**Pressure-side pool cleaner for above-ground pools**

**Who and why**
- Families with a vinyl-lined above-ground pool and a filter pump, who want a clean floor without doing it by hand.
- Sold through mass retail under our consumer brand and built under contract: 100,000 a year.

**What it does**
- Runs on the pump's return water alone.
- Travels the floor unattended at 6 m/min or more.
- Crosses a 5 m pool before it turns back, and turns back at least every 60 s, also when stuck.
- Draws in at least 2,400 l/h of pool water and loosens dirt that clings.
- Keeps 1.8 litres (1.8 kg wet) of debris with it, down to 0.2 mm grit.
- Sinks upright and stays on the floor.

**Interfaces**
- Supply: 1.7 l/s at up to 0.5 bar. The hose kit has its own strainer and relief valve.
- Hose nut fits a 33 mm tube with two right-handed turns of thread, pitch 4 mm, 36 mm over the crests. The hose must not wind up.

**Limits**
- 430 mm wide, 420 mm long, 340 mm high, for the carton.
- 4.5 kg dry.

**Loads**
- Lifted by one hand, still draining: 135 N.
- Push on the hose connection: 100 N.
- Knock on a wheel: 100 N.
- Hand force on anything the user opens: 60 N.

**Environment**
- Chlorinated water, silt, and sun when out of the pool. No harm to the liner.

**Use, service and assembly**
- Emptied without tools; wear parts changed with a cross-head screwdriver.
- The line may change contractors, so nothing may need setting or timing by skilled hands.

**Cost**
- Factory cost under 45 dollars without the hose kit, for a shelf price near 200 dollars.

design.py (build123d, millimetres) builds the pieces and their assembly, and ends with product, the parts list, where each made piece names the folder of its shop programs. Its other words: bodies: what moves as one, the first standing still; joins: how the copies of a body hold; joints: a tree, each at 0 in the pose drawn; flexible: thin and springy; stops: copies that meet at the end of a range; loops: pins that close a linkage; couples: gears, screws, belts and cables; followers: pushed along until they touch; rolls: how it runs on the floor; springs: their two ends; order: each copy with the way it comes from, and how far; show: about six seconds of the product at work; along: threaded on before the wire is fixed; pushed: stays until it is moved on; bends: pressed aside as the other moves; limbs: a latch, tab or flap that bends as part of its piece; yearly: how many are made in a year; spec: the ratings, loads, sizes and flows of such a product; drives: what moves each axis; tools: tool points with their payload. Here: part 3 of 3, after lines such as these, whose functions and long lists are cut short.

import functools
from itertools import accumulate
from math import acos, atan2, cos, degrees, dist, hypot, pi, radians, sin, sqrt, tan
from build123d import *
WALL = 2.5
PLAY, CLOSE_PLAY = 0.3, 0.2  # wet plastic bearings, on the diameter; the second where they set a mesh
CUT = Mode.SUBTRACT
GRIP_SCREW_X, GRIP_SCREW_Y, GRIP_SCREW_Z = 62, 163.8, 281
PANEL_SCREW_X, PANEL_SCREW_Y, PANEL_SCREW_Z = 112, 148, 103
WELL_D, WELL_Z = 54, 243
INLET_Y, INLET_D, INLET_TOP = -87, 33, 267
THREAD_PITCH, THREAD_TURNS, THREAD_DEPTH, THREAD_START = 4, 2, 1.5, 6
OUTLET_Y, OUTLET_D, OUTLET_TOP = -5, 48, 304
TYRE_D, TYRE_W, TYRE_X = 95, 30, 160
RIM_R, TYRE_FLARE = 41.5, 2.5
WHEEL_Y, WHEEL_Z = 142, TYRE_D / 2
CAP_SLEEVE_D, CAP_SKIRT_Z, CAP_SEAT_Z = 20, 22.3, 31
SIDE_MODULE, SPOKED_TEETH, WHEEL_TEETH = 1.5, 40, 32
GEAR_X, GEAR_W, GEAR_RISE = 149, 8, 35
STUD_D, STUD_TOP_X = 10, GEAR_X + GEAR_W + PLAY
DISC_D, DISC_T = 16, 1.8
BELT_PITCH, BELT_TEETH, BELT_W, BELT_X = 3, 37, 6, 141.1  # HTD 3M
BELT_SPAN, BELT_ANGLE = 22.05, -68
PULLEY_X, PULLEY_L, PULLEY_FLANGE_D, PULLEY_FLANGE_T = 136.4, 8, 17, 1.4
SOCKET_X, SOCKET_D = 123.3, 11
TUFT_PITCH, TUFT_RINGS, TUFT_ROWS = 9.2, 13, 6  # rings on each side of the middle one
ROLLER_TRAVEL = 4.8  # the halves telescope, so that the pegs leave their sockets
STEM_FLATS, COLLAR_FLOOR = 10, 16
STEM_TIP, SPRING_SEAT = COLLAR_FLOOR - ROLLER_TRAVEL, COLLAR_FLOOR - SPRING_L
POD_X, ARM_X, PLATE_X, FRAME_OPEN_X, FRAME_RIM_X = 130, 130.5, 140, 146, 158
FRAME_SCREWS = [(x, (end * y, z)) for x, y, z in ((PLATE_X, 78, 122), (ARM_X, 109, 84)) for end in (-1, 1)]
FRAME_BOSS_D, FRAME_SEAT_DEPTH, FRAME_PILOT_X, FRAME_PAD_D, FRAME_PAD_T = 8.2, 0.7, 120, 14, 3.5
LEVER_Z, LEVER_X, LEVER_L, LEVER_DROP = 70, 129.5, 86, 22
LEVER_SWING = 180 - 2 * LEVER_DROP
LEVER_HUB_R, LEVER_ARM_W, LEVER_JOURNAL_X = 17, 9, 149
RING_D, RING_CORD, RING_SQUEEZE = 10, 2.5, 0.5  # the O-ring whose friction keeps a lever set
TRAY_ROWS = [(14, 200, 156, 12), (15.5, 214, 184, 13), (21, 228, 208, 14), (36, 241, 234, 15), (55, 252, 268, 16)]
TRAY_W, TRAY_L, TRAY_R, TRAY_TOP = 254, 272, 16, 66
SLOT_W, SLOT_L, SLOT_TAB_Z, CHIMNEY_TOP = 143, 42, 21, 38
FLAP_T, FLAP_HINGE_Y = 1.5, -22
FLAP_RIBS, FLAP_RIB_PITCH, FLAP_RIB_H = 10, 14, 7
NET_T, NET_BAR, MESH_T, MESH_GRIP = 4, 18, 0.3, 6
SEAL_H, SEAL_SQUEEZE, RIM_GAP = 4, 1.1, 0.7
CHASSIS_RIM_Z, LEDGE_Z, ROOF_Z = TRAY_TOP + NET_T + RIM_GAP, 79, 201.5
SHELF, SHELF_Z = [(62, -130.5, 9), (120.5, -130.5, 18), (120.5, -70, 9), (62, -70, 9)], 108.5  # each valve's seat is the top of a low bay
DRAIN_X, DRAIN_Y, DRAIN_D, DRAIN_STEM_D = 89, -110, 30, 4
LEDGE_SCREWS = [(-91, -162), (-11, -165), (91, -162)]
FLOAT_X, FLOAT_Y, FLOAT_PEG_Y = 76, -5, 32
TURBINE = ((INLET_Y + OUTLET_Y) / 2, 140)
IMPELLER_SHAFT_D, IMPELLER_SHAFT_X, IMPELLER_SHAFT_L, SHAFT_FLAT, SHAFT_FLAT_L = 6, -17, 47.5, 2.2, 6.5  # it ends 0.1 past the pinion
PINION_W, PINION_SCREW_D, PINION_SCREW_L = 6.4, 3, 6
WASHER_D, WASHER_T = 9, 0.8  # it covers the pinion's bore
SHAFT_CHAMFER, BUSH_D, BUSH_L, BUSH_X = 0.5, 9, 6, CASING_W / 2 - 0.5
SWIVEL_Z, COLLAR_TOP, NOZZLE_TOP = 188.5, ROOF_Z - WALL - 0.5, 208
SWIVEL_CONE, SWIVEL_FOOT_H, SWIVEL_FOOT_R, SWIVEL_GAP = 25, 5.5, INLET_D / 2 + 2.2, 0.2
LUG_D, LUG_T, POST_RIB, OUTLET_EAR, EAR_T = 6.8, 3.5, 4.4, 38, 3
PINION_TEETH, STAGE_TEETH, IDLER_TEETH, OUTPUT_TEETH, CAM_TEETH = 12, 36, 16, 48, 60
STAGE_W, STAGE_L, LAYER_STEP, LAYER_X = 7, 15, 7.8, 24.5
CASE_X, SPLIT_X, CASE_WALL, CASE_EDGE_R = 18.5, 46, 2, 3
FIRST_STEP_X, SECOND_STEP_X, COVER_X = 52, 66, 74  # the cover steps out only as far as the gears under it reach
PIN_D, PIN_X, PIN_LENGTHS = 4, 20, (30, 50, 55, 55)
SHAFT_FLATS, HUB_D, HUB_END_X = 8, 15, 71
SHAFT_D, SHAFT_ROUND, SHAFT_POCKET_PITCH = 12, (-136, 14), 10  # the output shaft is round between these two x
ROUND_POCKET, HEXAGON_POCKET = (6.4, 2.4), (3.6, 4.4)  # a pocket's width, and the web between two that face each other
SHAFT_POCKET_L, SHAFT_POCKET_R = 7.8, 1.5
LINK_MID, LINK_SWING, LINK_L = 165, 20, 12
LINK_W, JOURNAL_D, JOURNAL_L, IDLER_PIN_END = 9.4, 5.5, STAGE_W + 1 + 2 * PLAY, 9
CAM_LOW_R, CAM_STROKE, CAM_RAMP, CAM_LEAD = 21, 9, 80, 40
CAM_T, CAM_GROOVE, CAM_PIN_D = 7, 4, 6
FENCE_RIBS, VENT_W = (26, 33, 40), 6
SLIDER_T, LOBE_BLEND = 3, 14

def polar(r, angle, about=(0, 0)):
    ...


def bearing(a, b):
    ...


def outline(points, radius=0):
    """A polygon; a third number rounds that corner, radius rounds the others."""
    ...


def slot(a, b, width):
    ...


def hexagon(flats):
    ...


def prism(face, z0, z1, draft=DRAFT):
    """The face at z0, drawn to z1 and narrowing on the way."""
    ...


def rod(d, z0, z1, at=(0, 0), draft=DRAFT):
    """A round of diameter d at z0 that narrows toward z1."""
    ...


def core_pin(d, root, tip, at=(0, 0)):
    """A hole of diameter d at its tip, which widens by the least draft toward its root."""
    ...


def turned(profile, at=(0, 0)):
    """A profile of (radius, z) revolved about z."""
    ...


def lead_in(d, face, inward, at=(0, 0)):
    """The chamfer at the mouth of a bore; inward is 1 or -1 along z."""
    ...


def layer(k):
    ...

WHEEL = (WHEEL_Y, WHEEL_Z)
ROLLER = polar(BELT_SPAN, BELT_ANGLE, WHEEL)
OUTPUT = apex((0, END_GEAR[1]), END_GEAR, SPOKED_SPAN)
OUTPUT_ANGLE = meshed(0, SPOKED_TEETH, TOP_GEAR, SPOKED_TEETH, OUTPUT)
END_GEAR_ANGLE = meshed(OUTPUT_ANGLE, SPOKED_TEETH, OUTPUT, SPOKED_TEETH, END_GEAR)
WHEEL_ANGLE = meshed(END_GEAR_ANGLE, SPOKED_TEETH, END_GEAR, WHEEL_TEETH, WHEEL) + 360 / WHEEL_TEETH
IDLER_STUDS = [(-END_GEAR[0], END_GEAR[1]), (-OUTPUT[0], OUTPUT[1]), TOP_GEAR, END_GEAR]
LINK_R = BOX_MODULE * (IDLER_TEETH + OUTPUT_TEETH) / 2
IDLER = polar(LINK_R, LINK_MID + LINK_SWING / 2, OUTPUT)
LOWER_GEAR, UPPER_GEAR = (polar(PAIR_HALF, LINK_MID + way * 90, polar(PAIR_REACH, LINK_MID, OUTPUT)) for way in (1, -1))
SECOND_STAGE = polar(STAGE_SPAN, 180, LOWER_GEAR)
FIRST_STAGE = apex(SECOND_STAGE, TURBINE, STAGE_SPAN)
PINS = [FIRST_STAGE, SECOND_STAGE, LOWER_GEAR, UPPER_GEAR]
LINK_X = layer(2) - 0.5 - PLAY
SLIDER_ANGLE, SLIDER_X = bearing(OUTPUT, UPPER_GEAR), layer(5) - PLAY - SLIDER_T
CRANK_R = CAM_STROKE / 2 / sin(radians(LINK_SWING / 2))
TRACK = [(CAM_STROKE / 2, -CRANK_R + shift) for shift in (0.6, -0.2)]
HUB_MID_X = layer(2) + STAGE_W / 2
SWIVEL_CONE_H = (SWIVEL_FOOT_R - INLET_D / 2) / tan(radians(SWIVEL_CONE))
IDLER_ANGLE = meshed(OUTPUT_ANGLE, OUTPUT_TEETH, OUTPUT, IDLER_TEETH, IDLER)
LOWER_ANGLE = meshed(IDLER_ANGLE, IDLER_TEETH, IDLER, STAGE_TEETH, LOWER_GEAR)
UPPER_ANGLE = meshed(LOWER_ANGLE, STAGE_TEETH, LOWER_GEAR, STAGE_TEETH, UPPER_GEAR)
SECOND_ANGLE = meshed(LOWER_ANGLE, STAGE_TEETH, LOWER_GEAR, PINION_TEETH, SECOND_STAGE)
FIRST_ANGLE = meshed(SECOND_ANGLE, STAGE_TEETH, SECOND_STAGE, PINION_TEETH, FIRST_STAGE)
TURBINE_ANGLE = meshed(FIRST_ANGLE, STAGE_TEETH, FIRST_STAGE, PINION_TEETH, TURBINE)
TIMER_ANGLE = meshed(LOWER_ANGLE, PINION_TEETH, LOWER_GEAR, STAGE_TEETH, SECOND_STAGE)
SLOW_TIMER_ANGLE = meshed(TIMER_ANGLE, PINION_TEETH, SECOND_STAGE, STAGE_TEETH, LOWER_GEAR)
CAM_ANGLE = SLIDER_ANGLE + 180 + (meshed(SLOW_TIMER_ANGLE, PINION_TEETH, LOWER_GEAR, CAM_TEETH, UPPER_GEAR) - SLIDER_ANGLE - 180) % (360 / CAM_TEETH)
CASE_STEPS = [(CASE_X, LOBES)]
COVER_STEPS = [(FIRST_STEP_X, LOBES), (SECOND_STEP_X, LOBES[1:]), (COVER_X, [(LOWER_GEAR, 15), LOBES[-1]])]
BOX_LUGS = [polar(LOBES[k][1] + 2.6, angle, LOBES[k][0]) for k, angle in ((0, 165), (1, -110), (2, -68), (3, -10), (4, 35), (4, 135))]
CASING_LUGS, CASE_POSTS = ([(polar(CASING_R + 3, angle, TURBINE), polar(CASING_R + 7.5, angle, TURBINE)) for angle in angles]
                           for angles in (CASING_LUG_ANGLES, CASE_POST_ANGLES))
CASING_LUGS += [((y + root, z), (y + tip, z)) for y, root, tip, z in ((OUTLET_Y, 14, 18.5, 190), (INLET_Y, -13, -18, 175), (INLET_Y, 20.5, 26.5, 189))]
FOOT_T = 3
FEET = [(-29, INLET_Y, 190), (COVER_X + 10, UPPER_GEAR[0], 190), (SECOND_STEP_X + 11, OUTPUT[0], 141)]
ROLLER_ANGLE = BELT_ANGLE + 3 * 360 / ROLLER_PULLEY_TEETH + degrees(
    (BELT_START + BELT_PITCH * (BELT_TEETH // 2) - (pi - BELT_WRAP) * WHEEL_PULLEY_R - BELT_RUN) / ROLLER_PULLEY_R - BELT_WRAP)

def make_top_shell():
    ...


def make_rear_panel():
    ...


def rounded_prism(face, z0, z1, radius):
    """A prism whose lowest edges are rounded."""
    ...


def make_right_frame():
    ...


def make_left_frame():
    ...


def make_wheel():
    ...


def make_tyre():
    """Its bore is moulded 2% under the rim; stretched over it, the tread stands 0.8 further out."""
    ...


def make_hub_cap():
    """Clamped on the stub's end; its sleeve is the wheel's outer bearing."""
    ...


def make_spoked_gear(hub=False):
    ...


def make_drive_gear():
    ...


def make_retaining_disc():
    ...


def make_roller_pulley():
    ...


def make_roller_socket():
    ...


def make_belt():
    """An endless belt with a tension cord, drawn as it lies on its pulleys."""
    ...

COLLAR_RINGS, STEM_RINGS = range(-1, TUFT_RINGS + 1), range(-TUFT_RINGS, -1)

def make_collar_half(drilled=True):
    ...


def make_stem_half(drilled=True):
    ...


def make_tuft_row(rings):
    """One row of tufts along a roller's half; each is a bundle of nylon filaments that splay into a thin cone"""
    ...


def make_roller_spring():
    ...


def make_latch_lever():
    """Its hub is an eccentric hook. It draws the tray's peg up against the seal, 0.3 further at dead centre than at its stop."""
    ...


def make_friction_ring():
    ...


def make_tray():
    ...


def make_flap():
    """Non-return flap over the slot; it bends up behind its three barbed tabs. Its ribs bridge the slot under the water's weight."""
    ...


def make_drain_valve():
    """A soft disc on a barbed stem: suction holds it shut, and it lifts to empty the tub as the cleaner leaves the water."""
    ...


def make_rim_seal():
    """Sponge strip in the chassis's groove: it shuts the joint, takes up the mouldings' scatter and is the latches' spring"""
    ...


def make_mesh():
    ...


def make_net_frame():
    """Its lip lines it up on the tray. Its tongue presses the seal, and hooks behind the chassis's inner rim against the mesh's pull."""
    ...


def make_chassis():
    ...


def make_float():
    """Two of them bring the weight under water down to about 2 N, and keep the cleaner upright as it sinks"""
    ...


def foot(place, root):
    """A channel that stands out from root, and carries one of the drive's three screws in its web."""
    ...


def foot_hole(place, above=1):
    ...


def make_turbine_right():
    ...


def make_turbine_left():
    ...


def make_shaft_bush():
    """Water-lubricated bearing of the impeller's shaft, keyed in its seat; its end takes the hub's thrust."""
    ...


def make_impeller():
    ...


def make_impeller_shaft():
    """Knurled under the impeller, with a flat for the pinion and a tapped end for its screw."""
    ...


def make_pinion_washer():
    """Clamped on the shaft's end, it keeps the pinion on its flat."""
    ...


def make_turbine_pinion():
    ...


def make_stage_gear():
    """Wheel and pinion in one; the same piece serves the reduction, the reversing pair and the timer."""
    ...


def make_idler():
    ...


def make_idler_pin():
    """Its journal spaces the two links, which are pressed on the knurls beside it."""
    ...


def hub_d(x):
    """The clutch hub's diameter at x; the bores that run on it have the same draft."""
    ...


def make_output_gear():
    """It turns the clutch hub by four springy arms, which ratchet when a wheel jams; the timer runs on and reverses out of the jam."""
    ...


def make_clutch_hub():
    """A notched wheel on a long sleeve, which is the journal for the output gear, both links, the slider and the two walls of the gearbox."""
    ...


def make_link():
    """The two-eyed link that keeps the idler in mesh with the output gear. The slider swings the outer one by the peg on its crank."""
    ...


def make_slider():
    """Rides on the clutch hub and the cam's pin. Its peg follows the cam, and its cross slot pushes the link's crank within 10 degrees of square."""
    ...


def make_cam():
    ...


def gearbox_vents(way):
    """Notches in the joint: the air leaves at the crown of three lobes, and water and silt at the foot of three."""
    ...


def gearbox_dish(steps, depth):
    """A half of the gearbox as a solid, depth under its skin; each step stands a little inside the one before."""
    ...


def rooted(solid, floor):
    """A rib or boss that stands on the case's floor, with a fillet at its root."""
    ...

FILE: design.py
def gearbox_half(steps, backs, tips):
    """A dish from the split to its back, with a boss up to each pin's first or last gear."""
    way = 1 if backs[0] > SPLIT_X else -1
    seats = [PIN_X + length + 0.3 if way > 0 else PIN_X for length in PIN_LENGTHS]
    with BuildPart() as half:
        add(gearbox_dish(steps, 0))
        add([rod(8, SPLIT_X, SPLIT_X + (3 if way > 0 else -11), at) for at in BOX_LUGS])
        add(gearbox_dish(steps, CASE_WALL), mode=CUT)
        for at, back, tip in zip([*PINS, OUTPUT], backs, tips):
            boss = rod((HUB_D + 4.6 if at == OUTPUT else 8) + abs(tip - back) / 50, back - way, tip, at, 0.55)
            add(boss if way > 0 else rooted(boss, back + CASE_WALL))
        if way > 0:
            add([rod(8.2, back, seat + 1.2, at) for at, back, seat in zip(PINS, backs, seats) if seat > back - 1])
            add(rod(HUB_D + 4.6, backs[-1], HUB_END_X - 1, OUTPUT))
        add([core_pin(PIN_D + 0.05, tip - way, seat, at) for at, tip, seat in zip(PINS, tips, seats)], mode=CUT)
        add([rod(hub_d(tips[-1]) + CLOSE_PLAY, tips[-1], HUB_END_X if way > 0 else CASE_X - 1, OUTPUT, 0.55),
             lead_in(hub_d(tips[-1]), tips[-1], way, OUTPUT), *gearbox_vents(way)], mode=CUT)
        add([rod(3.3, SPLIT_X, SPLIT_X + 4, at, 0) if way > 0 else core_pin(2.2, SPLIT_X, SPLIT_X - 9, at) for at in BOX_LUGS], mode=CUT)
    return half.part


def link_fence():
    """A wall round the link's swing. Both meshes draw the idler in, and its two sides set how deep; ribs prop them against the case's wall."""
    def fan(near, far, aside):
        sides = [[polar(aside, LINK_MID + way * (90 + LINK_SWING / 2), polar(r, LINK_MID + way * LINK_SWING / 2, OUTPUT)) for r in (near, far)]
                 for way in (1, -1)]
        return outline([*sides[0], *reversed(sides[1])])

    floor, top = CASE_X + CASE_WALL, LINK_X - PLAY
    with BuildPart() as fence:
        wall = prism(fan(20, LINK_R + 10.5, LINK_W / 2 + 2.4), floor, top, 0.55) - prism(fan(10, LINK_R + 7.5, LINK_W / 2 + 0.02), top, floor, 0.55)
        for way in (1, -1):
            side = LINK_MID + way * LINK_SWING / 2
            roots = [polar(r, side, OUTPUT) for r in FENCE_RIBS]
            add([rooted(prism(slot(root, polar(45, side + way * 90, root), 1.8), floor, top - 1, 0.55), floor) for root in roots])
        add(prism(fan(10, LINK_R + 7.5, LINK_W / 2 + 1), top, floor - 1, 0.55), mode=CUT)
        add(rooted(wall.solid(), floor))
        add(gearbox_dish(CASE_STEPS, CASE_WALL / 2), mode=Mode.INTERSECT)
    return fence.part


def make_gearbox_case():
    with BuildPart() as case:
        add([gearbox_half(CASE_STEPS, [CASE_X] * 5, [*(layer(k) - PLAY for k in (0, 1, 2, 2)), LINK_X - LINK_L - PLAY]), link_fence()])
        add([rod(BUSH_D + 4.3, CASE_X - 1, CASE_X + 3, TURBINE, 0), *(rod(3.3, CASE_X - 1, CASE_X + 3, at, 0) for _, at in CASE_POSTS)], mode=CUT)
    return case.part


def make_gearbox_cover():
    tips = [layer(0) + STAGE_L + PLAY, layer(3) + STAGE_L + PLAY, layer(4) + STAGE_L + PLAY, layer(5) + CAM_T + PLAY, layer(5)]
    with BuildPart() as cover:
        add(gearbox_half(COVER_STEPS, [FIRST_STEP_X, SECOND_STEP_X, COVER_X, COVER_X, SECOND_STEP_X], tips))
        for place, back in zip(FEET[1:], (COVER_X, SECOND_STEP_X)):
            add(foot(place, back - 1))
            add(foot_hole(place), mode=CUT)
    return cover.part


def shaft_pilots():
    return [core_pin(2.8, end * (STUD_TOP_X + 1), end * (STUD_TOP_X - 10)) for end in (1, -1)]


def make_output_shaft():
    """Round where it crosses the tub, and a hexagon in the hubs; pockets from two sides keep its walls even, and are fully rounded for the torque."""
    start, stop = SHAFT_ROUND
    with BuildPart() as shaft:
        extrude(hexagon(SHAFT_FLATS), STUD_TOP_X, both=True)
        add(turned([(0, start - 1), (SHAFT_D / 2 - 2, start - 1), (SHAFT_D / 2, start + 1), (SHAFT_D / 2, stop - 1), (SHAFT_D / 2 - 2, stop + 1), (0, stop + 1)]))
        for z in range(start - SHAFT_POCKET_PITCH // 2, round(STUD_TOP_X) - 15, SHAFT_POCKET_PITCH):
            width, web = ROUND_POCKET if start < z < stop else HEXAGON_POCKET
            mouth = slot(*((0, z + end * (SHAFT_POCKET_L - width) / 2) for end in (-1, 1)), width)
            pocket = Plane.XZ * rounded_prism(mouth, SHAFT_D / 2, web / 2, SHAFT_POCKET_R)
            add([pocket, pocket.mirror(Plane.XZ)], mode=CUT)
        add(shaft_pilots(), mode=CUT)
    return shaft.part


def thread_turn():
    """One right-handed turn of the spigot's thread, from z = 0 upward."""
    r = INLET_D / 2
    section = outline([(r - 0.4, -1.55), (r + THREAD_DEPTH, -0.45), (r + THREAD_DEPTH, 0.45), (r - 0.4, 1.55)])
    return Solid.sweep(Plane.XZ * section, Edge.make_helix(THREAD_PITCH, THREAD_PITCH, r), is_frenet=True)


def make_inlet_spigot():
    """Swivels without end in the turbine's collar, and its ring in the shell's well. The water's pressure lifts its foot off the
    collar's cone; pushed down, the foot grips there with about 0.8 N m, so that the hose's nut can be screwed on and off."""
    r, top, well = INLET_D / 2, INLET_TOP - SWIVEL_Z, WELL_Z - SWIVEL_Z
    turn = Rot(0, 0, 90) * thread_turn()
    with BuildPart() as spigot:
        add(turned([(0, 0), (r, 0), (SWIVEL_FOOT_R, SWIVEL_CONE_H), (SWIVEL_FOOT_R, SWIVEL_FOOT_H), (r, SWIVEL_FOOT_H + 0.15),
                    (r, well - 3.6), (r + 1.7, well - 3), (r + 1.7, well + 0.5), (r, well + 1.8), (r, top - 1), (r - 0.6, top), (0, top)]))
        for k in range(THREAD_TURNS):
            add(Pos(0, 0, top - THREAD_START - (k + 1) * THREAD_PITCH) * turn)
        add(turned([(0, 0), (r - 2.9, 0), (r - 2.1, top), (0, top)]), mode=CUT)
    return spigot.part


def make_outlet_tube():
    """The venturi: a bell over the roof's hole, and the throat in which the jet drags the water up."""
    r, top = OUTLET_D / 2, OUTLET_TOP - ROOF_Z
    with BuildPart() as tube:
        add(prism(slot((0, -OUTLET_EAR), (0, OUTLET_EAR), 14), 0, EAR_T, 0))
        add(turned([(0, 0), (r + 8, 0), (r + 8, EAR_T), (r + 5.8, EAR_T), (r + 0.8, 20, 30), (r - 0.1, top), (0, top)]))
        add(turned([(0, 0), (r + 4.3, 0), (r - 1.4, 19.5, 32), (r - 2.3, top), (0, top)]), mode=CUT)
        add([rod(3.3, -1, 4, (0, way * OUTLET_EAR), 0) for way in (1, -1)], mode=CUT)
    return tube.part


def make_screw(d, length, head_d=None, head_h=None, point=0.8):
    """A cross-head screw, standing on the face under its head; a tapping screw's point is 0.8 d long, a machine screw's is short."""
    head_r, head_h = (head_d or 1.9 * d) / 2, head_h or 0.83 * d
    tip = [(0, -length), ((1 - point) / 2 * d, -length), (d / 2, point * d - length)]
    with BuildPart() as screw:
        add(turned([*tip, (d / 2, 0), (head_r, 0), (head_r, 0.55 * head_h, 0.4 * head_h), (0.5 * head_r, head_h, 0.8 * head_h), (0, head_h)]))
        with PolarLocations(0, 2, angular_range=180):
            add(Plane.XZ * prism(outline([(-0.6 * head_r, head_h), (0.6 * head_r, head_h),
                                          (0.15 * head_r, 0.3 * head_h), (-0.15 * head_r, 0.3 * head_h)]), -0.11 * d, 0.11 * d, 0), mode=CUT)
    return screw.part


def make_gear_pin(length):
    with BuildPart() as pin:
        Cylinder(PIN_D / 2, length, align=(Align.CENTER, Align.CENTER, Align.MIN))
        chamfer(pin.edges().filter_by(GeomType.CIRCLE), 0.4)
    return pin.part


def on_axle(side, x, at, angle=0, way=1):
    """The place of a piece on a cross axis: its z points outward (inward if way is -1), and its x lies at angle from +y."""
    return Plane((side * x, *at), x_dir=(0, *polar(1, angle)), z_dir=(side * way, 0, 0)).location


def at_end(end, at):
    return end * at[0], at[1]


def end_angle(end, angle):
    return angle if end > 0 else 180 - angle


SIDES = {"right": 1, "left": -1}
ENDS = {"front": -1, "rear": 1}
CORNERS = [(side, end) for side in SIDES.values() for end in ENDS.values()]
IDLER_STUD_ANGLES = [180 - END_GEAR_ANGLE, 180 - OUTPUT_ANGLE, 0, END_GEAR_ANGLE]
STAGES = {"first stage": (FIRST_STAGE, 0, FIRST_ANGLE), "second stage": (SECOND_STAGE, 1, SECOND_ANGLE), "lower gear": (LOWER_GEAR, 2, LOWER_ANGLE),
          "upper gear": (UPPER_GEAR, 2, UPPER_ANGLE), "timer": (SECOND_STAGE, 3, TIMER_ANGLE), "slow timer": (LOWER_GEAR, 4, SLOW_TIMER_ANGLE)}
ROLLER_PLACES = [on_axle(1, 0, at_end(end, ROLLER), end_angle(end, ROLLER_ANGLE)) for end in ENDS.values()]
LEVER_PLACES = [on_axle(side, LEVER_X, (0, LEVER_Z), end_angle(-side, -LEVER_DROP)) for side in SIDES.values()]
ROW_PLACES = [place * Rot(0, 0, 360 * k / TUFT_ROWS) for place in ROLLER_PLACES for k in range(TUFT_ROWS)]
UP = Rot(180, 0, 0)

if __name__ == "__main__":
    wheel, tyre, hub_cap, spoked_gear, drive_gear, retainer = make_wheel(), make_tyre(), make_hub_cap(), make_spoked_gear(), make_drive_gear(), make_retaining_disc()
    pulley, socket, belt, lever, stage_gear, link = make_roller_pulley(), make_roller_socket(), make_belt(), make_latch_lever(), make_stage_gear(), make_link()
    collar_half, stem_half, spring = make_collar_half(), make_stem_half(), make_roller_spring()
    collar_tufts, stem_tufts = make_tuft_row(COLLAR_RINGS), make_tuft_row(STEM_RINGS)
    small_screw, pulley_screw, stud_screw, body_screw = make_screw(2.9, 9.5), make_screw(2.9, 16), make_screw(3.5, 9.5), make_screw(3.5, 13)
    hub_screw, gear_pin = make_screw(4.8, 16, 11.9, 3.3), make_gear_pin(PIN_LENGTHS[-1])
    friction_ring, bush, float_block, drain_valve = make_friction_ring(), make_shaft_bush(), make_float(), make_drain_valve()
    link_angle, side_plane = bearing(OUTPUT, IDLER), on_axle(1, 0, (0, 0))
    assembly = Compound(children=[
        Location() * make_chassis(),  # Chassis-1
        Location() * make_top_shell(),  # Top shell-1
        Location() * make_rear_panel(),  # Rear panel-1
        side_plane * make_right_frame(),  # Right frame-1
        on_axle(-1, 0, (0, 0), 180) * make_left_frame(),  # Left frame-1
        *[Pos(side * FLOAT_X, FLOAT_Y, ROOF_Z) * float_block for side in SIDES.values()],  # Float
        *[Pos(side * DRAIN_X, DRAIN_Y, SHELF_Z) * drain_valve for side in SIDES.values()],  # Drain valve
        Location() * make_tray(),  # Tray-1
        Pos(0, 0, CHIMNEY_TOP) * make_flap(),  # Flap-1
        Pos(0, 0, LEDGE_Z - SEAL_H) * make_rim_seal(),  # Rim seal-1
        Pos(0, 0, TRAY_TOP) * make_net_frame(),  # Net frame-1
        Pos(0, 0, TRAY_TOP + (NET_T - MESH_T) / 2) * make_mesh(),  # Mesh-1
        *[place * lever for place in LEVER_PLACES],  # Latch lever
        *[on_axle(side, PLATE_X - (RING_CORD - RING_SQUEEZE) / 2, (0, LEVER_Z)) * friction_ring for side in SIDES.values()],  # Friction ring
        side_plane * make_turbine_right(),  # Turbine right-1
        side_plane * make_turbine_left(),  # Turbine left-1
        *[on_axle(side, BUSH_X, TURBINE) * bush for side in SIDES.values()],  # Shaft bush
        on_axle(1, 0, TURBINE) * make_impeller(),  # Impeller-1
        on_axle(1, IMPELLER_SHAFT_X, TURBINE, TURBINE_ANGLE) * make_impeller_shaft(),  # Impeller shaft-1
        on_axle(1, IMPELLER_SHAFT_X + IMPELLER_SHAFT_L - SHAFT_FLAT_L, TURBINE, TURBINE_ANGLE) * make_turbine_pinion(),  # Turbine pinion-1
        on_axle(1, IMPELLER_SHAFT_X + IMPELLER_SHAFT_L, TURBINE) * make_pinion_washer(),  # Pinion washer-1
        on_axle(1, IMPELLER_SHAFT_X + IMPELLER_SHAFT_L + WASHER_T, TURBINE) * make_screw(PINION_SCREW_D, PINION_SCREW_L, 5.6, 2.4, 0.2),  # Pinion screw-1
        Pos(0, INLET_Y, SWIVEL_Z) * make_inlet_spigot(),  # Inlet spigot-1
        Pos(0, OUTLET_Y, ROOF_Z) * make_outlet_tube(),  # Outlet tube-1
        side_plane * make_gearbox_case(),  # Gearbox case-1
        side_plane * make_gearbox_cover(),  # Gearbox cover-1
        on_axle(1, PIN_X, FIRST_STAGE) * make_gear_pin(PIN_LENGTHS[0]),  # First pin-1
        on_axle(1, PIN_X, SECOND_STAGE) * make_gear_pin(PIN_LENGTHS[1]),  # Second pin-1
        *[on_axle(1, PIN_X, at) * gear_pin for at in (LOWER_GEAR, UPPER_GEAR)],  # Gear pin
        *[on_axle(1, layer(k), at, angle) * stage_gear for at, k, angle in STAGES.values()],  # Stage gear
        on_axle(1, layer(2) - 0.5, OUTPUT, OUTPUT_ANGLE) * make_output_gear(),  # Output gear-1
        on_axle(1, HUB_MID_X, OUTPUT, OUTPUT_ANGLE) * make_clutch_hub(),  # Clutch hub-1
        on_axle(1, layer(2) - 0.5, IDLER, IDLER_ANGLE) * make_idler(),  # Idler-1
        on_axle(1, LINK_X, OUTPUT, link_angle, -1) * link,  # Link-1
        on_axle(1, LINK_X + JOURNAL_L, OUTPUT, link_angle) * link,  # Link-2
        on_axle(1, LINK_X, IDLER) * make_idler_pin(),  # Idler pin-1
        on_axle(1, SLIDER_X, OUTPUT, SLIDER_ANGLE) * make_slider(),  # Slider-1
        on_axle(1, layer(5), UPPER_GEAR, CAM_ANGLE) * make_cam(),  # Cam-1
        on_axle(1, 0, OUTPUT, OUTPUT_ANGLE) * make_output_shaft(),  # Output shaft-1
        *[on_axle(side, GEAR_X, OUTPUT, OUTPUT_ANGLE) * drive_gear for side in SIDES.values()],  # Drive gear
        *[on_axle(side, GEAR_X, at, angle) * spoked_gear for side in SIDES.values() for at, angle in zip(IDLER_STUDS, IDLER_STUD_ANGLES)],  # Spoked gear
        *[on_axle(side, TYRE_X, at_end(end, WHEEL), end_angle(end, WHEEL_ANGLE)) * wheel for side, end in CORNERS],  # Wheel
        *[on_axle(side, TYRE_X, at_end(end, WHEEL)) * tyre for side, end in CORNERS],  # Tyre
        *[on_axle(side, TYRE_X, at_end(end, WHEEL), -90) * hub_cap for side, end in CORNERS],  # Hub cap
        *[on_axle(side, TYRE_X + CAP_SEAT_Z, at_end(end, WHEEL)) * hub_screw for side, end in CORNERS],  # Hub screw
        *[on_axle(1, BELT_X, at_end(end, WHEEL), end_angle(end, BELT_ANGLE), end) * belt for end in ENDS.values()],  # Belt
        *[on_axle(side, PULLEY_X, at_end(end, ROLLER), end_angle(end, ROLLER_ANGLE)) * pulley for side, end in CORNERS],  # Roller pulley
        *[on_axle(side, SOCKET_X, at_end(end, ROLLER), end_angle(end, ROLLER_ANGLE)) * socket for side, end in CORNERS],  # Roller socket
        *[on_axle(side, PULLEY_X + PULLEY_L + DISC_T, at_end(end, ROLLER)) * pulley_screw for side, end in CORNERS],  # Pulley screw
        *[place * collar_half for place in ROLLER_PLACES],  # Collar half
        *[place * stem_half for place in ROLLER_PLACES],  # Stem half
        *[place * Pos(0, 0, SPRING_SEAT) * spring for place in ROLLER_PLACES],  # Roller spring
        *[place * collar_tufts for place in ROW_PLACES],  # Collar tufts
        *[place * stem_tufts for place in ROW_PLACES],  # Stem tufts
        *[on_axle(side, STUD_TOP_X, at) * retainer for side in SIDES.values() for at in IDLER_STUDS],  # Retaining disc

        *[on_axle(side, LEVER_JOURNAL_X, (0, LEVER_Z)) * retainer for side in SIDES.values()],  # Retaining disc
        *[on_axle(side, STUD_TOP_X, OUTPUT) * retainer for side in SIDES.values()],  # Retaining disc
        *[on_axle(side, PULLEY_X + PULLEY_L, at_end(end, ROLLER)) * retainer for side, end in CORNERS],  # Retaining disc
        *[on_axle(side, STUD_TOP_X + DISC_T, at) * stud_screw for side in SIDES.values() for at in IDLER_STUDS],  # Stud screw
        *[on_axle(side, LEVER_JOURNAL_X + DISC_T, (0, LEVER_Z)) * stud_screw for side in SIDES.values()],  # Stud screw
        *[on_axle(side, STUD_TOP_X + DISC_T, OUTPUT) * stud_screw for side in SIDES.values()],  # Stud screw
        *[on_axle(-1, LUG_T, at) * small_screw for _, at in CASING_LUGS],  # Small screw
        *[on_axle(1, CASE_X + CASE_WALL, at) * small_screw for _, at in CASE_POSTS],  # Small screw
        *[on_axle(1, SPLIT_X + 3, at) * small_screw for at in BOX_LUGS],  # Small screw
        *[Pos(0, OUTLET_Y + way * OUTLET_EAR, ROOF_Z + EAR_T) * small_screw for way in (1, -1)],  # Small screw
        *[Pos(side * GRIP_SCREW_X, GRIP_SCREW_Y + WALL, GRIP_SCREW_Z) * Rot(-90, 0, 0) * small_screw for side in SIDES.values()],  # Small screw
        *[Pos(x, y, z - FOOT_T) * UP * body_screw for x, y, z in FEET],  # Body screw
        *[on_axle(side, x + FRAME_PAD_T, at) * body_screw for side in SIDES.values() for x, at in FRAME_SCREWS],  # Body screw
        *[Pos(x, y, LEDGE_Z) * UP * body_screw for x, y in LEDGE_SCREWS],  # Body screw
        *[Pos(side * PANEL_SCREW_X, PANEL_SCREW_Y, PANEL_SCREW_Z) * UP * body_screw for side in SIDES.values()],  # Body screw
    ])


def copies(name, first, last=None):
    return [f"{name}-{k}" for k in range(first, (last or first) + 1)]


def made(name, material, finish, **more):
    return {name: {"folder": name.lower().replace(" ", "_"), "material": material, "finish": finish, **more}}


def hinge(name, at, x=0, on="frame", **more):
    return {"name": name, "type": "hinge", "on": on, "moves": name, "at": [x, *at], "axis": [1, 0, 0], **more}


def gearing(follows, drive, driven_teeth, driving_teeth, driven, driving):
    return {"follows": follows, "drive": drive, "ratio": -driving_teeth / driven_teeth, "between": [driven, driving]}


def put(names, way, travel):
    return {"put": [names] if isinstance(names, str) else names, "from": list(way), "travel": travel}


TURQUOISE, GREY, WHITE, CREAM, DARK = "#3fbccf plastic", "#808285 plastic", "#f2f2ee plastic", "#ece8d8 plastic", "#23283a plastic"
RIGHT, LEFT, ABOVE, BELOW = (1, 0, 0), (-1, 0, 0), (0, 0, 1), (0, 0, -1)
ROW_WAYS = [[round(v, 6) for v in Plane(place).x_dir] for place in ROW_PLACES]


def tufts_of(half, roller):
    """The rows of tufts on one half of a roller, with the way that each points."""
    return {f"{half} tufts-{k + 1}": ROW_WAYS[k] for k in range(roller * TUFT_ROWS, (roller + 1) * TUFT_ROWS)}


def tufted(half, roller):
    return [{"put": [f"{half} half-{roller + 1}"]}, *(put(row, way, 10) for row, way in tufts_of(half, roller).items())]


bodies = {
    "frame": ["Chassis-1"],
    "turbine": ["Impeller-1", "Impeller shaft-1", "Turbine pinion-1", "Pinion washer-1", "Pinion screw-1"],
    **{name: [f"Stage gear-{k + 1}"] for k, name in enumerate(STAGES)},
    "cam": ["Cam-1"], "slider": ["Slider-1"], "link": ["Link-1", "Link-2", "Idler pin-1"], "idler": ["Idler-1"], "swivel": ["Inlet spigot-1"],
    "base": ["Tray-1", "Flap-1", "Net frame-1", "Mesh-1"],
    "output": ["Output shaft-1", "Output gear-1", "Clutch hub-1", *copies("Drive gear", 1, 2), *copies("Retaining disc", 11, 12), *copies("Stud screw", 11, 12)],
}
joints = [
    hinge("turbine", TURBINE), *(hinge(name, at, layer(k)) for name, (at, k, _) in STAGES.items()),
    hinge("cam", UPPER_GEAR, layer(5)), hinge("output", OUTPUT),
    {"name": "slider", "type": "slide", "on": "frame", "moves": "slider", "at": [SLIDER_X, *OUTPUT],
     "axis": [0, *polar(1, SLIDER_ANGLE + 180)], "range": [0, CAM_STROKE]},
    hinge("link", OUTPUT, layer(2), range=[-LINK_SWING, 0]), hinge("idler", IDLER, layer(2), on="link"),
    {"name": "swivel", "type": "hinge", "on": "frame", "moves": "swivel", "at": [0, INLET_Y, SWIVEL_Z], "axis": [0, 0, 1]},
    {"name": "base", "type": "slide", "on": "frame", "moves": "base", "at": [0, 0, TRAY_TOP],
     "axis": list(BELOW), "range": [0, 80], "comes_out": True, "lifted": True,
     "after": {f"{side} latch": LEVER_SWING for side in SIDES}, "holds_by": ["Tray-1", "Latch lever-1"]},
]
couples = [
    gearing("first stage", "turbine", STAGE_TEETH, PINION_TEETH, "Stage gear-1", "Turbine pinion-1"),
    gearing("second stage", "first stage", STAGE_TEETH, PINION_TEETH, "Stage gear-2", "Stage gear-1"),
    gearing("lower gear", "second stage", STAGE_TEETH, PINION_TEETH, "Stage gear-3", "Stage gear-2"),
    gearing("upper gear", "lower gear", STAGE_TEETH, STAGE_TEETH, "Stage gear-4", "Stage gear-3"),
    gearing("timer", "lower gear", STAGE_TEETH, PINION_TEETH, "Stage gear-5", "Stage gear-3"),
    gearing("slow timer", "timer", STAGE_TEETH, PINION_TEETH, "Stage gear-6", "Stage gear-5"),
    gearing("cam", "slow timer", CAM_TEETH, PINION_TEETH, "Cam-1", "Stage gear-6"),
    # At the link's other stop the idler meshes with the upper gear instead, and the output reverses
    gearing("idler", "lower gear", IDLER_TEETH, STAGE_TEETH, "Idler-1", "Stage gear-3"),
    gearing("output", "idler", OUTPUT_TEETH, IDLER_TEETH, "Output gear-1", "Idler-1"),
]
joins = [["Impeller-1", "Impeller shaft-1", "press"], ["Idler pin-1", "Link-1", "press"], ["Idler pin-1", "Link-2", "press"],
         ["Shaft bush-1", "Turbine right-1", "press"], ["Shaft bush-2", "Turbine left-1", "press"],
         ["Flap-1", "Tray-1", "snap"], ["Net frame-1", "Mesh-1", "overmould"], ["Net frame-1", "Tray-1", "rests"],
         ["Rim seal-1", "Chassis-1", "glue"]]
stops = [{"joint": "link", "at": angle, "between": ["Link-1", "Gearbox case-1"]} for angle in (-LINK_SWING, 0)]
springs, tyres, bends = [], [], []
limbs = [{"name": "flap", "of": "Flap-1", "box": [[-80, FLAP_HINGE_Y, -3], [80, 30, FLAP_T + FLAP_RIB_H + 1]],
          "at": [0, FLAP_HINGE_Y, CHIMNEY_TOP + FLAP_T / 2], "axis": [1, 0, 0], "range": [0, 30]}]
for s, (side_name, side) in enumerate(SIDES.items()):
    gears = [f"{side_name} {name} gear" for name in ("front", "middle", "top", "rear")]
    spoked, drive, frame = copies("Spoked gear", 4 * s + 1, 4 * s + 4), f"Drive gear-{s + 1}", f"{side_name.capitalize()} frame-1"
    bodies.update({name: [copy] for name, copy in zip(gears, spoked)})
    joints += [hinge(name, at, side * GEAR_X) for name, at in zip(gears, IDLER_STUDS)]
    couples += [gearing(gears[k], "output", SPOKED_TEETH, SPOKED_TEETH, spoked[k], drive) for k in (3, 2)]
    couples += [gearing(gears[k], gears[k + 1], SPOKED_TEETH, SPOKED_TEETH, spoked[k], spoked[k + 1]) for k in (1, 0)]
    latch = f"{side_name} latch"
    bodies[latch] = [f"Latch lever-{s + 1}", f"Friction ring-{s + 1}", f"Retaining disc-{9 + s}", f"Stud screw-{9 + s}"]
    joints.append(hinge(latch, (0, LEVER_Z), side * LEVER_X, axis=[side, 0, 0],
                        range=[0, LEVER_SWING], lifted=True, holds_by=[f"Friction ring-{s + 1}", frame]))
    joins += [[f"Float-{s + 1}", "Chassis-1", "press"], [f"Drain valve-{s + 1}", "Chassis-1", "snap"]]
    stops += [{"joint": latch, "at": angle, "between": [f"Latch lever-{s + 1}", frame]} for angle in (0, LEVER_SWING)]
    for e, (end_name, end) in enumerate(ENDS.items()):
        n, corner = 2 * s + e + 1, f"{side_name} {end_name} wheel"
        # The right socket drives the roller, whose other peg carries the left socket round with it
        brush = f"{end_name} roller"
        bodies[corner] = [f"Wheel-{n}", f"Tyre-{n}"]
        bodies.setdefault(brush, []).extend([f"Roller socket-{n}", f"Roller pulley-{n}", f"Retaining disc-{12 + n}", f"Pulley screw-{n}"])
        joints.append(hinge(corner, at_end(end, WHEEL), side * TYRE_X))
        couples.append(gearing(corner, gears[3 * e], WHEEL_TEETH, SPOKED_TEETH, f"Wheel-{n}", spoked[3 * e]))
        if side > 0:
            joints.append(hinge(brush, at_end(end, ROLLER), POD_X))
            couples.append({"follows": brush, "drive": corner, "between": [f"Roller pulley-{n}", f"Wheel-{n}"], "belt": f"Belt-{n}"})
        joins.append([f"Tyre-{n}", f"Wheel-{n}", "press"])  # stretched over the barbed rim
        tyres.append([corner, f"Tyre-{n}"])
for e, (end_name, end) in enumerate(ENDS.items()):
    roller, stem, at = f"{end_name} roller", f"{end_name} stem", at_end(end, ROLLER)
    bodies[roller] += [f"Collar half-{e + 1}", f"Roller spring-{e + 1}", *tufts_of("Collar", e)]
    bodies[stem] = [f"Stem half-{e + 1}", *tufts_of("Stem", e)]
    joints.append({"name": stem, "type": "slide", "on": roller, "moves": stem, "at": [0, *at], "axis": [1, 0, 0], "range": [0, ROLLER_TRAVEL]})
    stops += [{"joint": stem, "at": 0, "between": [f"Stem half-{e + 1}", f"Roller socket-{e + 3}"]},
              {"joint": stem, "at": ROLLER_TRAVEL, "between": [f"Stem half-{e + 1}", f"Collar half-{e + 1}"]}]
    springs.append({"copy": f"Roller spring-{e + 1}", "from": [stem, [SPRING_SEAT, *at]], "to": [roller, [COLLAR_FLOOR, *at]]})
    for half in ("Collar", "Stem"):
        # Each tuft is stapled into its hole, one by one
        joins += [[row, f"{half} half-{e + 1}", "press"] for row in tufts_of(half, e)]
        # Tray and net brush past the rows that point at them as they are taken out
        bends += [[row, piece] for row, way in tufts_of(half, e).items() if end * way[1] < -0.3 for piece in ("Tray-1", "Net frame-1")]

order = [
    {"group": "impeller", "steps": [{"put": ["Impeller shaft-1"]}, put("Impeller-1", LEFT, 35)]},
    {"group": "lid", "steps": [{"put": ["Turbine left-1"]}, put("Shaft bush-2", RIGHT, 25)]},
    {"group": "idler set", "steps": [{"put": ["Link-1"]}, put("Idler pin-1", RIGHT, 15),
                                     put("Output gear-1", RIGHT, 30), put("Clutch hub-1", RIGHT, 60), put("Idler-1", RIGHT, 30), put("Link-2", RIGHT, 40)]},
    {"group": "drive", "steps": [
        {"put": ["Turbine right-1"]}, put("Shaft bush-1", LEFT, 25), put("@impeller", LEFT, 45),
        put("Inlet spigot-1", LEFT, 30), put("@lid", LEFT, 30), put(copies("Small screw", 1, 7), LEFT, 15),
        put("Gearbox case-1", RIGHT, 20), put(copies("Small screw", 8, 9), RIGHT, 30),
        put("Turbine pinion-1", RIGHT, 25), put("Pinion washer-1", RIGHT, 25), put("Pinion screw-1", RIGHT, 30), put(["First pin-1", "Second pin-1", *copies("Gear pin", 1, 2)], RIGHT, 30),
        *(put(f"Stage gear-{k}", RIGHT, 55) for k in (1, 2, 3, 4)), put("@idler set", RIGHT, 65),
        put("Stage gear-5", RIGHT, 35), put("Stage gear-6", RIGHT, 30),
        put("Slider-1", RIGHT, 25), put("Cam-1", RIGHT, 20), put("Gearbox cover-1", RIGHT, 40), put(copies("Small screw", 10, 15), RIGHT, 30)]},
    {"put": ["Chassis-1"]}, put("Rim seal-1", BELOW, 15), put("@drive", BELOW, 200), put(copies("Body screw", 1, 3), BELOW, 135),
    put("Outlet tube-1", ABOVE, 20), put(copies("Small screw", 16, 17), ABOVE, 20), put(copies("Float", 1, 2), ABOVE, 25),
    put(copies("Drain valve", 1, 2), ABOVE, 15), put("Output shaft-1", LEFT, 310),
    {"group": "net", "steps": [{"put": ["Mesh-1"]}, put("Net frame-1", ABOVE, 10)]},  # the frame is moulded over the mesh
    {"group": "base", "steps": [{"put": ["Tray-1"]}, put("Flap-1", ABOVE, 35), put("@net", ABOVE, 15)]},
    put("@base", BELOW, 20),
]
for s, (frame, way) in enumerate((("Right frame-1", RIGHT), ("Left frame-1", LEFT))):
    back, corners = [-v for v in way], (2 * s + 1, 2 * s + 2)
    order += [
        {"group": f"lever {s + 1}", "steps": [{"put": [f"Latch lever-{s + 1}"]}, put(f"Friction ring-{s + 1}", way, 15)]},
        {"group": f"side {s + 1}", "steps": [
            {"put": [frame]}, put(f"@lever {s + 1}", back, 20), put(f"Retaining disc-{9 + s}", way, 15), put(f"Stud screw-{9 + s}", way, 15),
            put(copies("Roller socket", *corners), back, 12), put(copies("Roller pulley", *corners), way, 30),
            *([] if s else [put(copies("Belt", *corners), way, 55)]),
            put([f"Retaining disc-{12 + n}" for n in corners], way, 20), put(copies("Pulley screw", *corners), way, 30)]},
        put(f"@side {s + 1}", way, 40), put(copies("Body screw", 4 * s + 4, 4 * s + 7), way, 25),
        put([f"Drive gear-{s + 1}", f"Spoked gear-{4 * s + 2}"], way, 25), put([f"Spoked gear-{4 * s + k}" for k in (1, 3, 4)], way, 15),
        put([*copies("Retaining disc", 4 * s + 1, 4 * s + 4), f"Retaining disc-{11 + s}"], way, 10),
        put([*copies("Stud screw", 4 * s + 1, 4 * s + 4), f"Stud screw-{11 + s}"], way, 15),
        *(step for n in corners for step in ({"group": f"wheel {n}", "steps": [{"put": [f"Wheel-{n}"]}, put(f"Tyre-{n}", way, 40)]},
                                             put(f"@wheel {n}", way, 60))),
        put(copies("Hub cap", *corners), way, 35), put(copies("Hub screw", *corners), way, 22),
    ]
order += [
    put("Top shell-1", ABOVE, 300), put(copies("Body screw", 12, 14), BELOW, 20),
    put("Rear panel-1", (0, 1, 0), 110), put(copies("Body screw", 15, 16), BELOW, 30), put(copies("Small screw", 18, 19), (0, 1, 0), 25),
]
for e in range(2):
    order += [
        {"group": f"stem {e + 1}", "steps": tufted("Stem", e)},
        {"group": f"roller {e + 1}", "steps": [*tufted("Collar", e), put(f"Roller spring-{e + 1}", LEFT, 30), put(f"@stem {e + 1}", LEFT, 20)]},
        put(f"@roller {e + 1}", BELOW, 60),  # telescoped and tilted, right peg first
    ]

product = {
    "name": "Pressure-side pool cleaner",
    "yearly": 100000,
    "pieces": {
        **made("Top shell", "ASA", "#dededc plastic"), **made("Rear panel", "ASA", GREY), **made("Chassis", "ABS", GREY),
        **made("Right frame", "ABS", TURQUOISE), **made("Left frame", "ABS", TURQUOISE),
        **made("Float", "foam", "black foam"), **made("Drain valve", "silicone", "black rubber"),
        **made("Tray", "ABS", GREY), **made("Flap", "TPE", DARK), **made("Net frame", "PP", WHITE), **made("Latch lever", "acetal (POM)", DARK),
        **made("Turbine right", "ABS", CREAM), **made("Turbine left", "ABS", CREAM), **made("Impeller", "acetal (POM)", WHITE),
        **made("Impeller shaft", "stainless steel 316", "stainless steel",
               threads=[{"male": False, "d": PINION_SCREW_D, "pitch": 0.5, "from": [0, 0, IMPELLER_SHAFT_L], "to": [0, 0, IMPELLER_SHAFT_L - 7]}]),
        **made("Shaft bush", "acetal (POM)", WHITE), **made("Turbine pinion", "acetal (POM)", WHITE),
        **made("Inlet spigot", "acetal (POM)", TURQUOISE), **made("Outlet tube", "ASA", TURQUOISE),
        **made("Gearbox case", "ABS", CREAM), **made("Gearbox cover", "ABS", CREAM),
        **made("Stage gear", "acetal (POM)", WHITE), **made("Output gear", "acetal (POM)", WHITE), **made("Clutch hub", "acetal (POM)", WHITE),
        **made("Idler", "acetal (POM)", WHITE), **made("Link", "acetal (POM)", WHITE),
        **made("Idler pin", "stainless steel 316", "stainless steel"), **made("Slider", "acetal (POM)", WHITE),
        **made("Cam", "acetal (POM)", WHITE), **made("Output shaft", "PBT-GF30", CREAM),
        **made("Drive gear", "acetal (POM)", WHITE), **made("Spoked gear", "acetal (POM)", WHITE), **made("Retaining disc", "acetal (POM)", WHITE),
        **made("Wheel", "PP", TURQUOISE), **made("Tyre", "TPE", "black rubber"), **made("Hub cap", "ABS", TURQUOISE),
        **made("Roller pulley", "acetal (POM)", WHITE), **made("Roller socket", "acetal (POM)", GREY),
        **made("Collar half", "PP", GREY), **made("Stem half", "PP", GREY), **made("Roller spring", "stainless steel 304", "stainless steel"),
        "Belt": {"bought": f"endless toothed belt {BELT_TEETH * BELT_PITCH}-3M-{BELT_W} with glass cord", "material": "TPU", "finish": "black rubber",
                 "flexible": True},
        "Rim seal": {"bought": f"self-adhesive EPDM sponge strip 3 x {SEAL_H}, 1 m", "material": "foam", "finish": "black foam"},
        "Mesh": {"bought": "polyester filter mesh 0.15 mm", "material": "fabric", "finish": "#d8d8d4 plastic", "grams": 5, "flexible": True},
        **{f"{half} tufts": {"bought": f"nylon brush filament 0.2 mm, {len(rings)} tufts",
                             "material": "PA6", "finish": "white plastic", "flexible": True}
           for half, rings in (("Collar", COLLAR_RINGS), ("Stem", STEM_RINGS))},
        "Friction ring": {"bought": f"ORING {RING_D}x{RING_CORD}", "material": "rubber EPDM", "finish": "black rubber"},
        **{name: {"bought": f"ISO2338 {PIN_D}x{length}", "material": "stainless steel 316", "finish": "stainless steel"}
           for name, length in zip(("First pin", "Second pin", "Gear pin"), PIN_LENGTHS)},
        "Pinion washer": {"bought": f"large washer 3.2 x {WASHER_D} x {WASHER_T}", "material": "stainless steel 316", "finish": "stainless steel"},
        "Pinion screw": {"bought": f"cross-head pan-head machine screw M{PINION_SCREW_D} x {PINION_SCREW_L}", "material": "stainless steel 316",
                         "finish": "stainless steel", "grams": 0.6,
                         "threads": [{"male": True, "d": PINION_SCREW_D, "pitch": 0.5, "from": [0, 0, 0], "to": [0, 0, -PINION_SCREW_L]}]},
        **{name: {"bought": size, "material": "stainless steel 316", "finish": "stainless steel"} for name, size in (
            ("Small screw", "TAPPING 2.9x9.5"), ("Pulley screw", "TAPPING 2.9x16"), ("Stud screw", "TAPPING 3.5x9.5"),
            ("Body screw", "TAPPING 3.5x13"))},
        "Hub screw": {"bought": "truss-head tapping screw 4.8 x 16", "material": "stainless steel 316", "finish": "stainless steel", "grams": 3.5,
                      "threads": [{"male": True, "d": 4.8, "pitch": -2.1, "from": [0, 0, 0], "to": [0, 0, -16]}]},
    },
    "bodies": bodies,
    "joins": joins,
    "joints": joints,
    "stops": stops,
    "couples": couples,
    "followers": [{"joint": "slider", "between": ["Slider-1", "Cam-1"], "pushed": True}],
    "limbs": limbs,
    "bends": bends,
    "loops": [{"between": ["slider", "link"], "type": "slot", "at": [SLIDER_X + SLIDER_T / 2, *polar(CRANK_R, SLIDER_ANGLE - 90 + LINK_SWING / 2, OUTPUT)],
               "axis": [1, 0, 0], "along": [0, *polar(1, SLIDER_ANGLE + bearing(*TRACK))]}],
    "springs": springs,
    "tools": [{"on": "Tray-1", "at": [0, 0, TRAY_ROWS[0][0]], "payload_kg": 1.8}],  # the suction slot, and 1.8 l of wet debris
    "rolls": {"along": [0, 1, 0], "wheels": tyres, "driven_by": "right rear wheel"},
    # The pump's water is the only supply: there are no cables, boards or sensors. At 1.7 l/s the impeller runs at about
    # 675 rpm, which gives 7 m/min and a reversal every 54 s; the ratings are worked out from that flow.
    "drives": [{"joint": "turbine", "by": ["Turbine right-1", "Impeller-1"], "rated": 0.06, "peak": 0.16, "speed": 4050}],
    "order": order,
    "show": [{"move": {"turbine": 12000, "swivel": 360, "flap": 25}, "seconds": 3, "steady": True},
             {"move": {"turbine": 0, "swivel": 0, "flap": 0}, "seconds": 3, "steady": True}],
    "spec": {
        "grams": 3900,
        "size": [390, 379, OUTLET_TOP],
        "flows": [{"of": "water", "bar": 0.5, "in": [0, INLET_Y, INLET_TOP - 2], "out": [0, OUTLET_Y, OUTLET_TOP - 2], "bore": 12},
                  {"of": "water", "bar": 0.05, "in": [0, 0, SLOT_TAB_Z],
                   "out": [0, 60, TRAY_TOP - 10], "open": {"flap": 30}, "shut": {"flap": 0}, "bore": 12},
                  {"of": "water", "bar": 0.05, "in": [-60, 60, CHASSIS_RIM_Z + 10], "out": [0, OUTLET_Y, OUTLET_TOP - 2], "bore": 12}],
        # Lifted by the handle with 0.2 m of water standing on the tray; the suction on the tub; a hand on the hose and on a lever; a knock on a wheel
        "loads": [{"on": "Rear panel-1", "newtons": 135, "way": list(ABOVE), "at": [0, 160, 272]}, {"in": "Tray-1", "bar": 0.02},
                  {"in": "Chassis-1", "bar": 0.05},
                  {"on": "Inlet spigot-1", "newtons": 100, "way": list(BELOW), "at": [0, INLET_Y, INLET_TOP]},
                  {"joint": "right latch", "newtons": 60},
                  {"on": "Wheel-1", "newtons": 100, "way": list(ABOVE), "at": [TYRE_X + TYRE_W / 2, -WHEEL_Y, WHEEL_Z - RIM_R]}],
    },
}
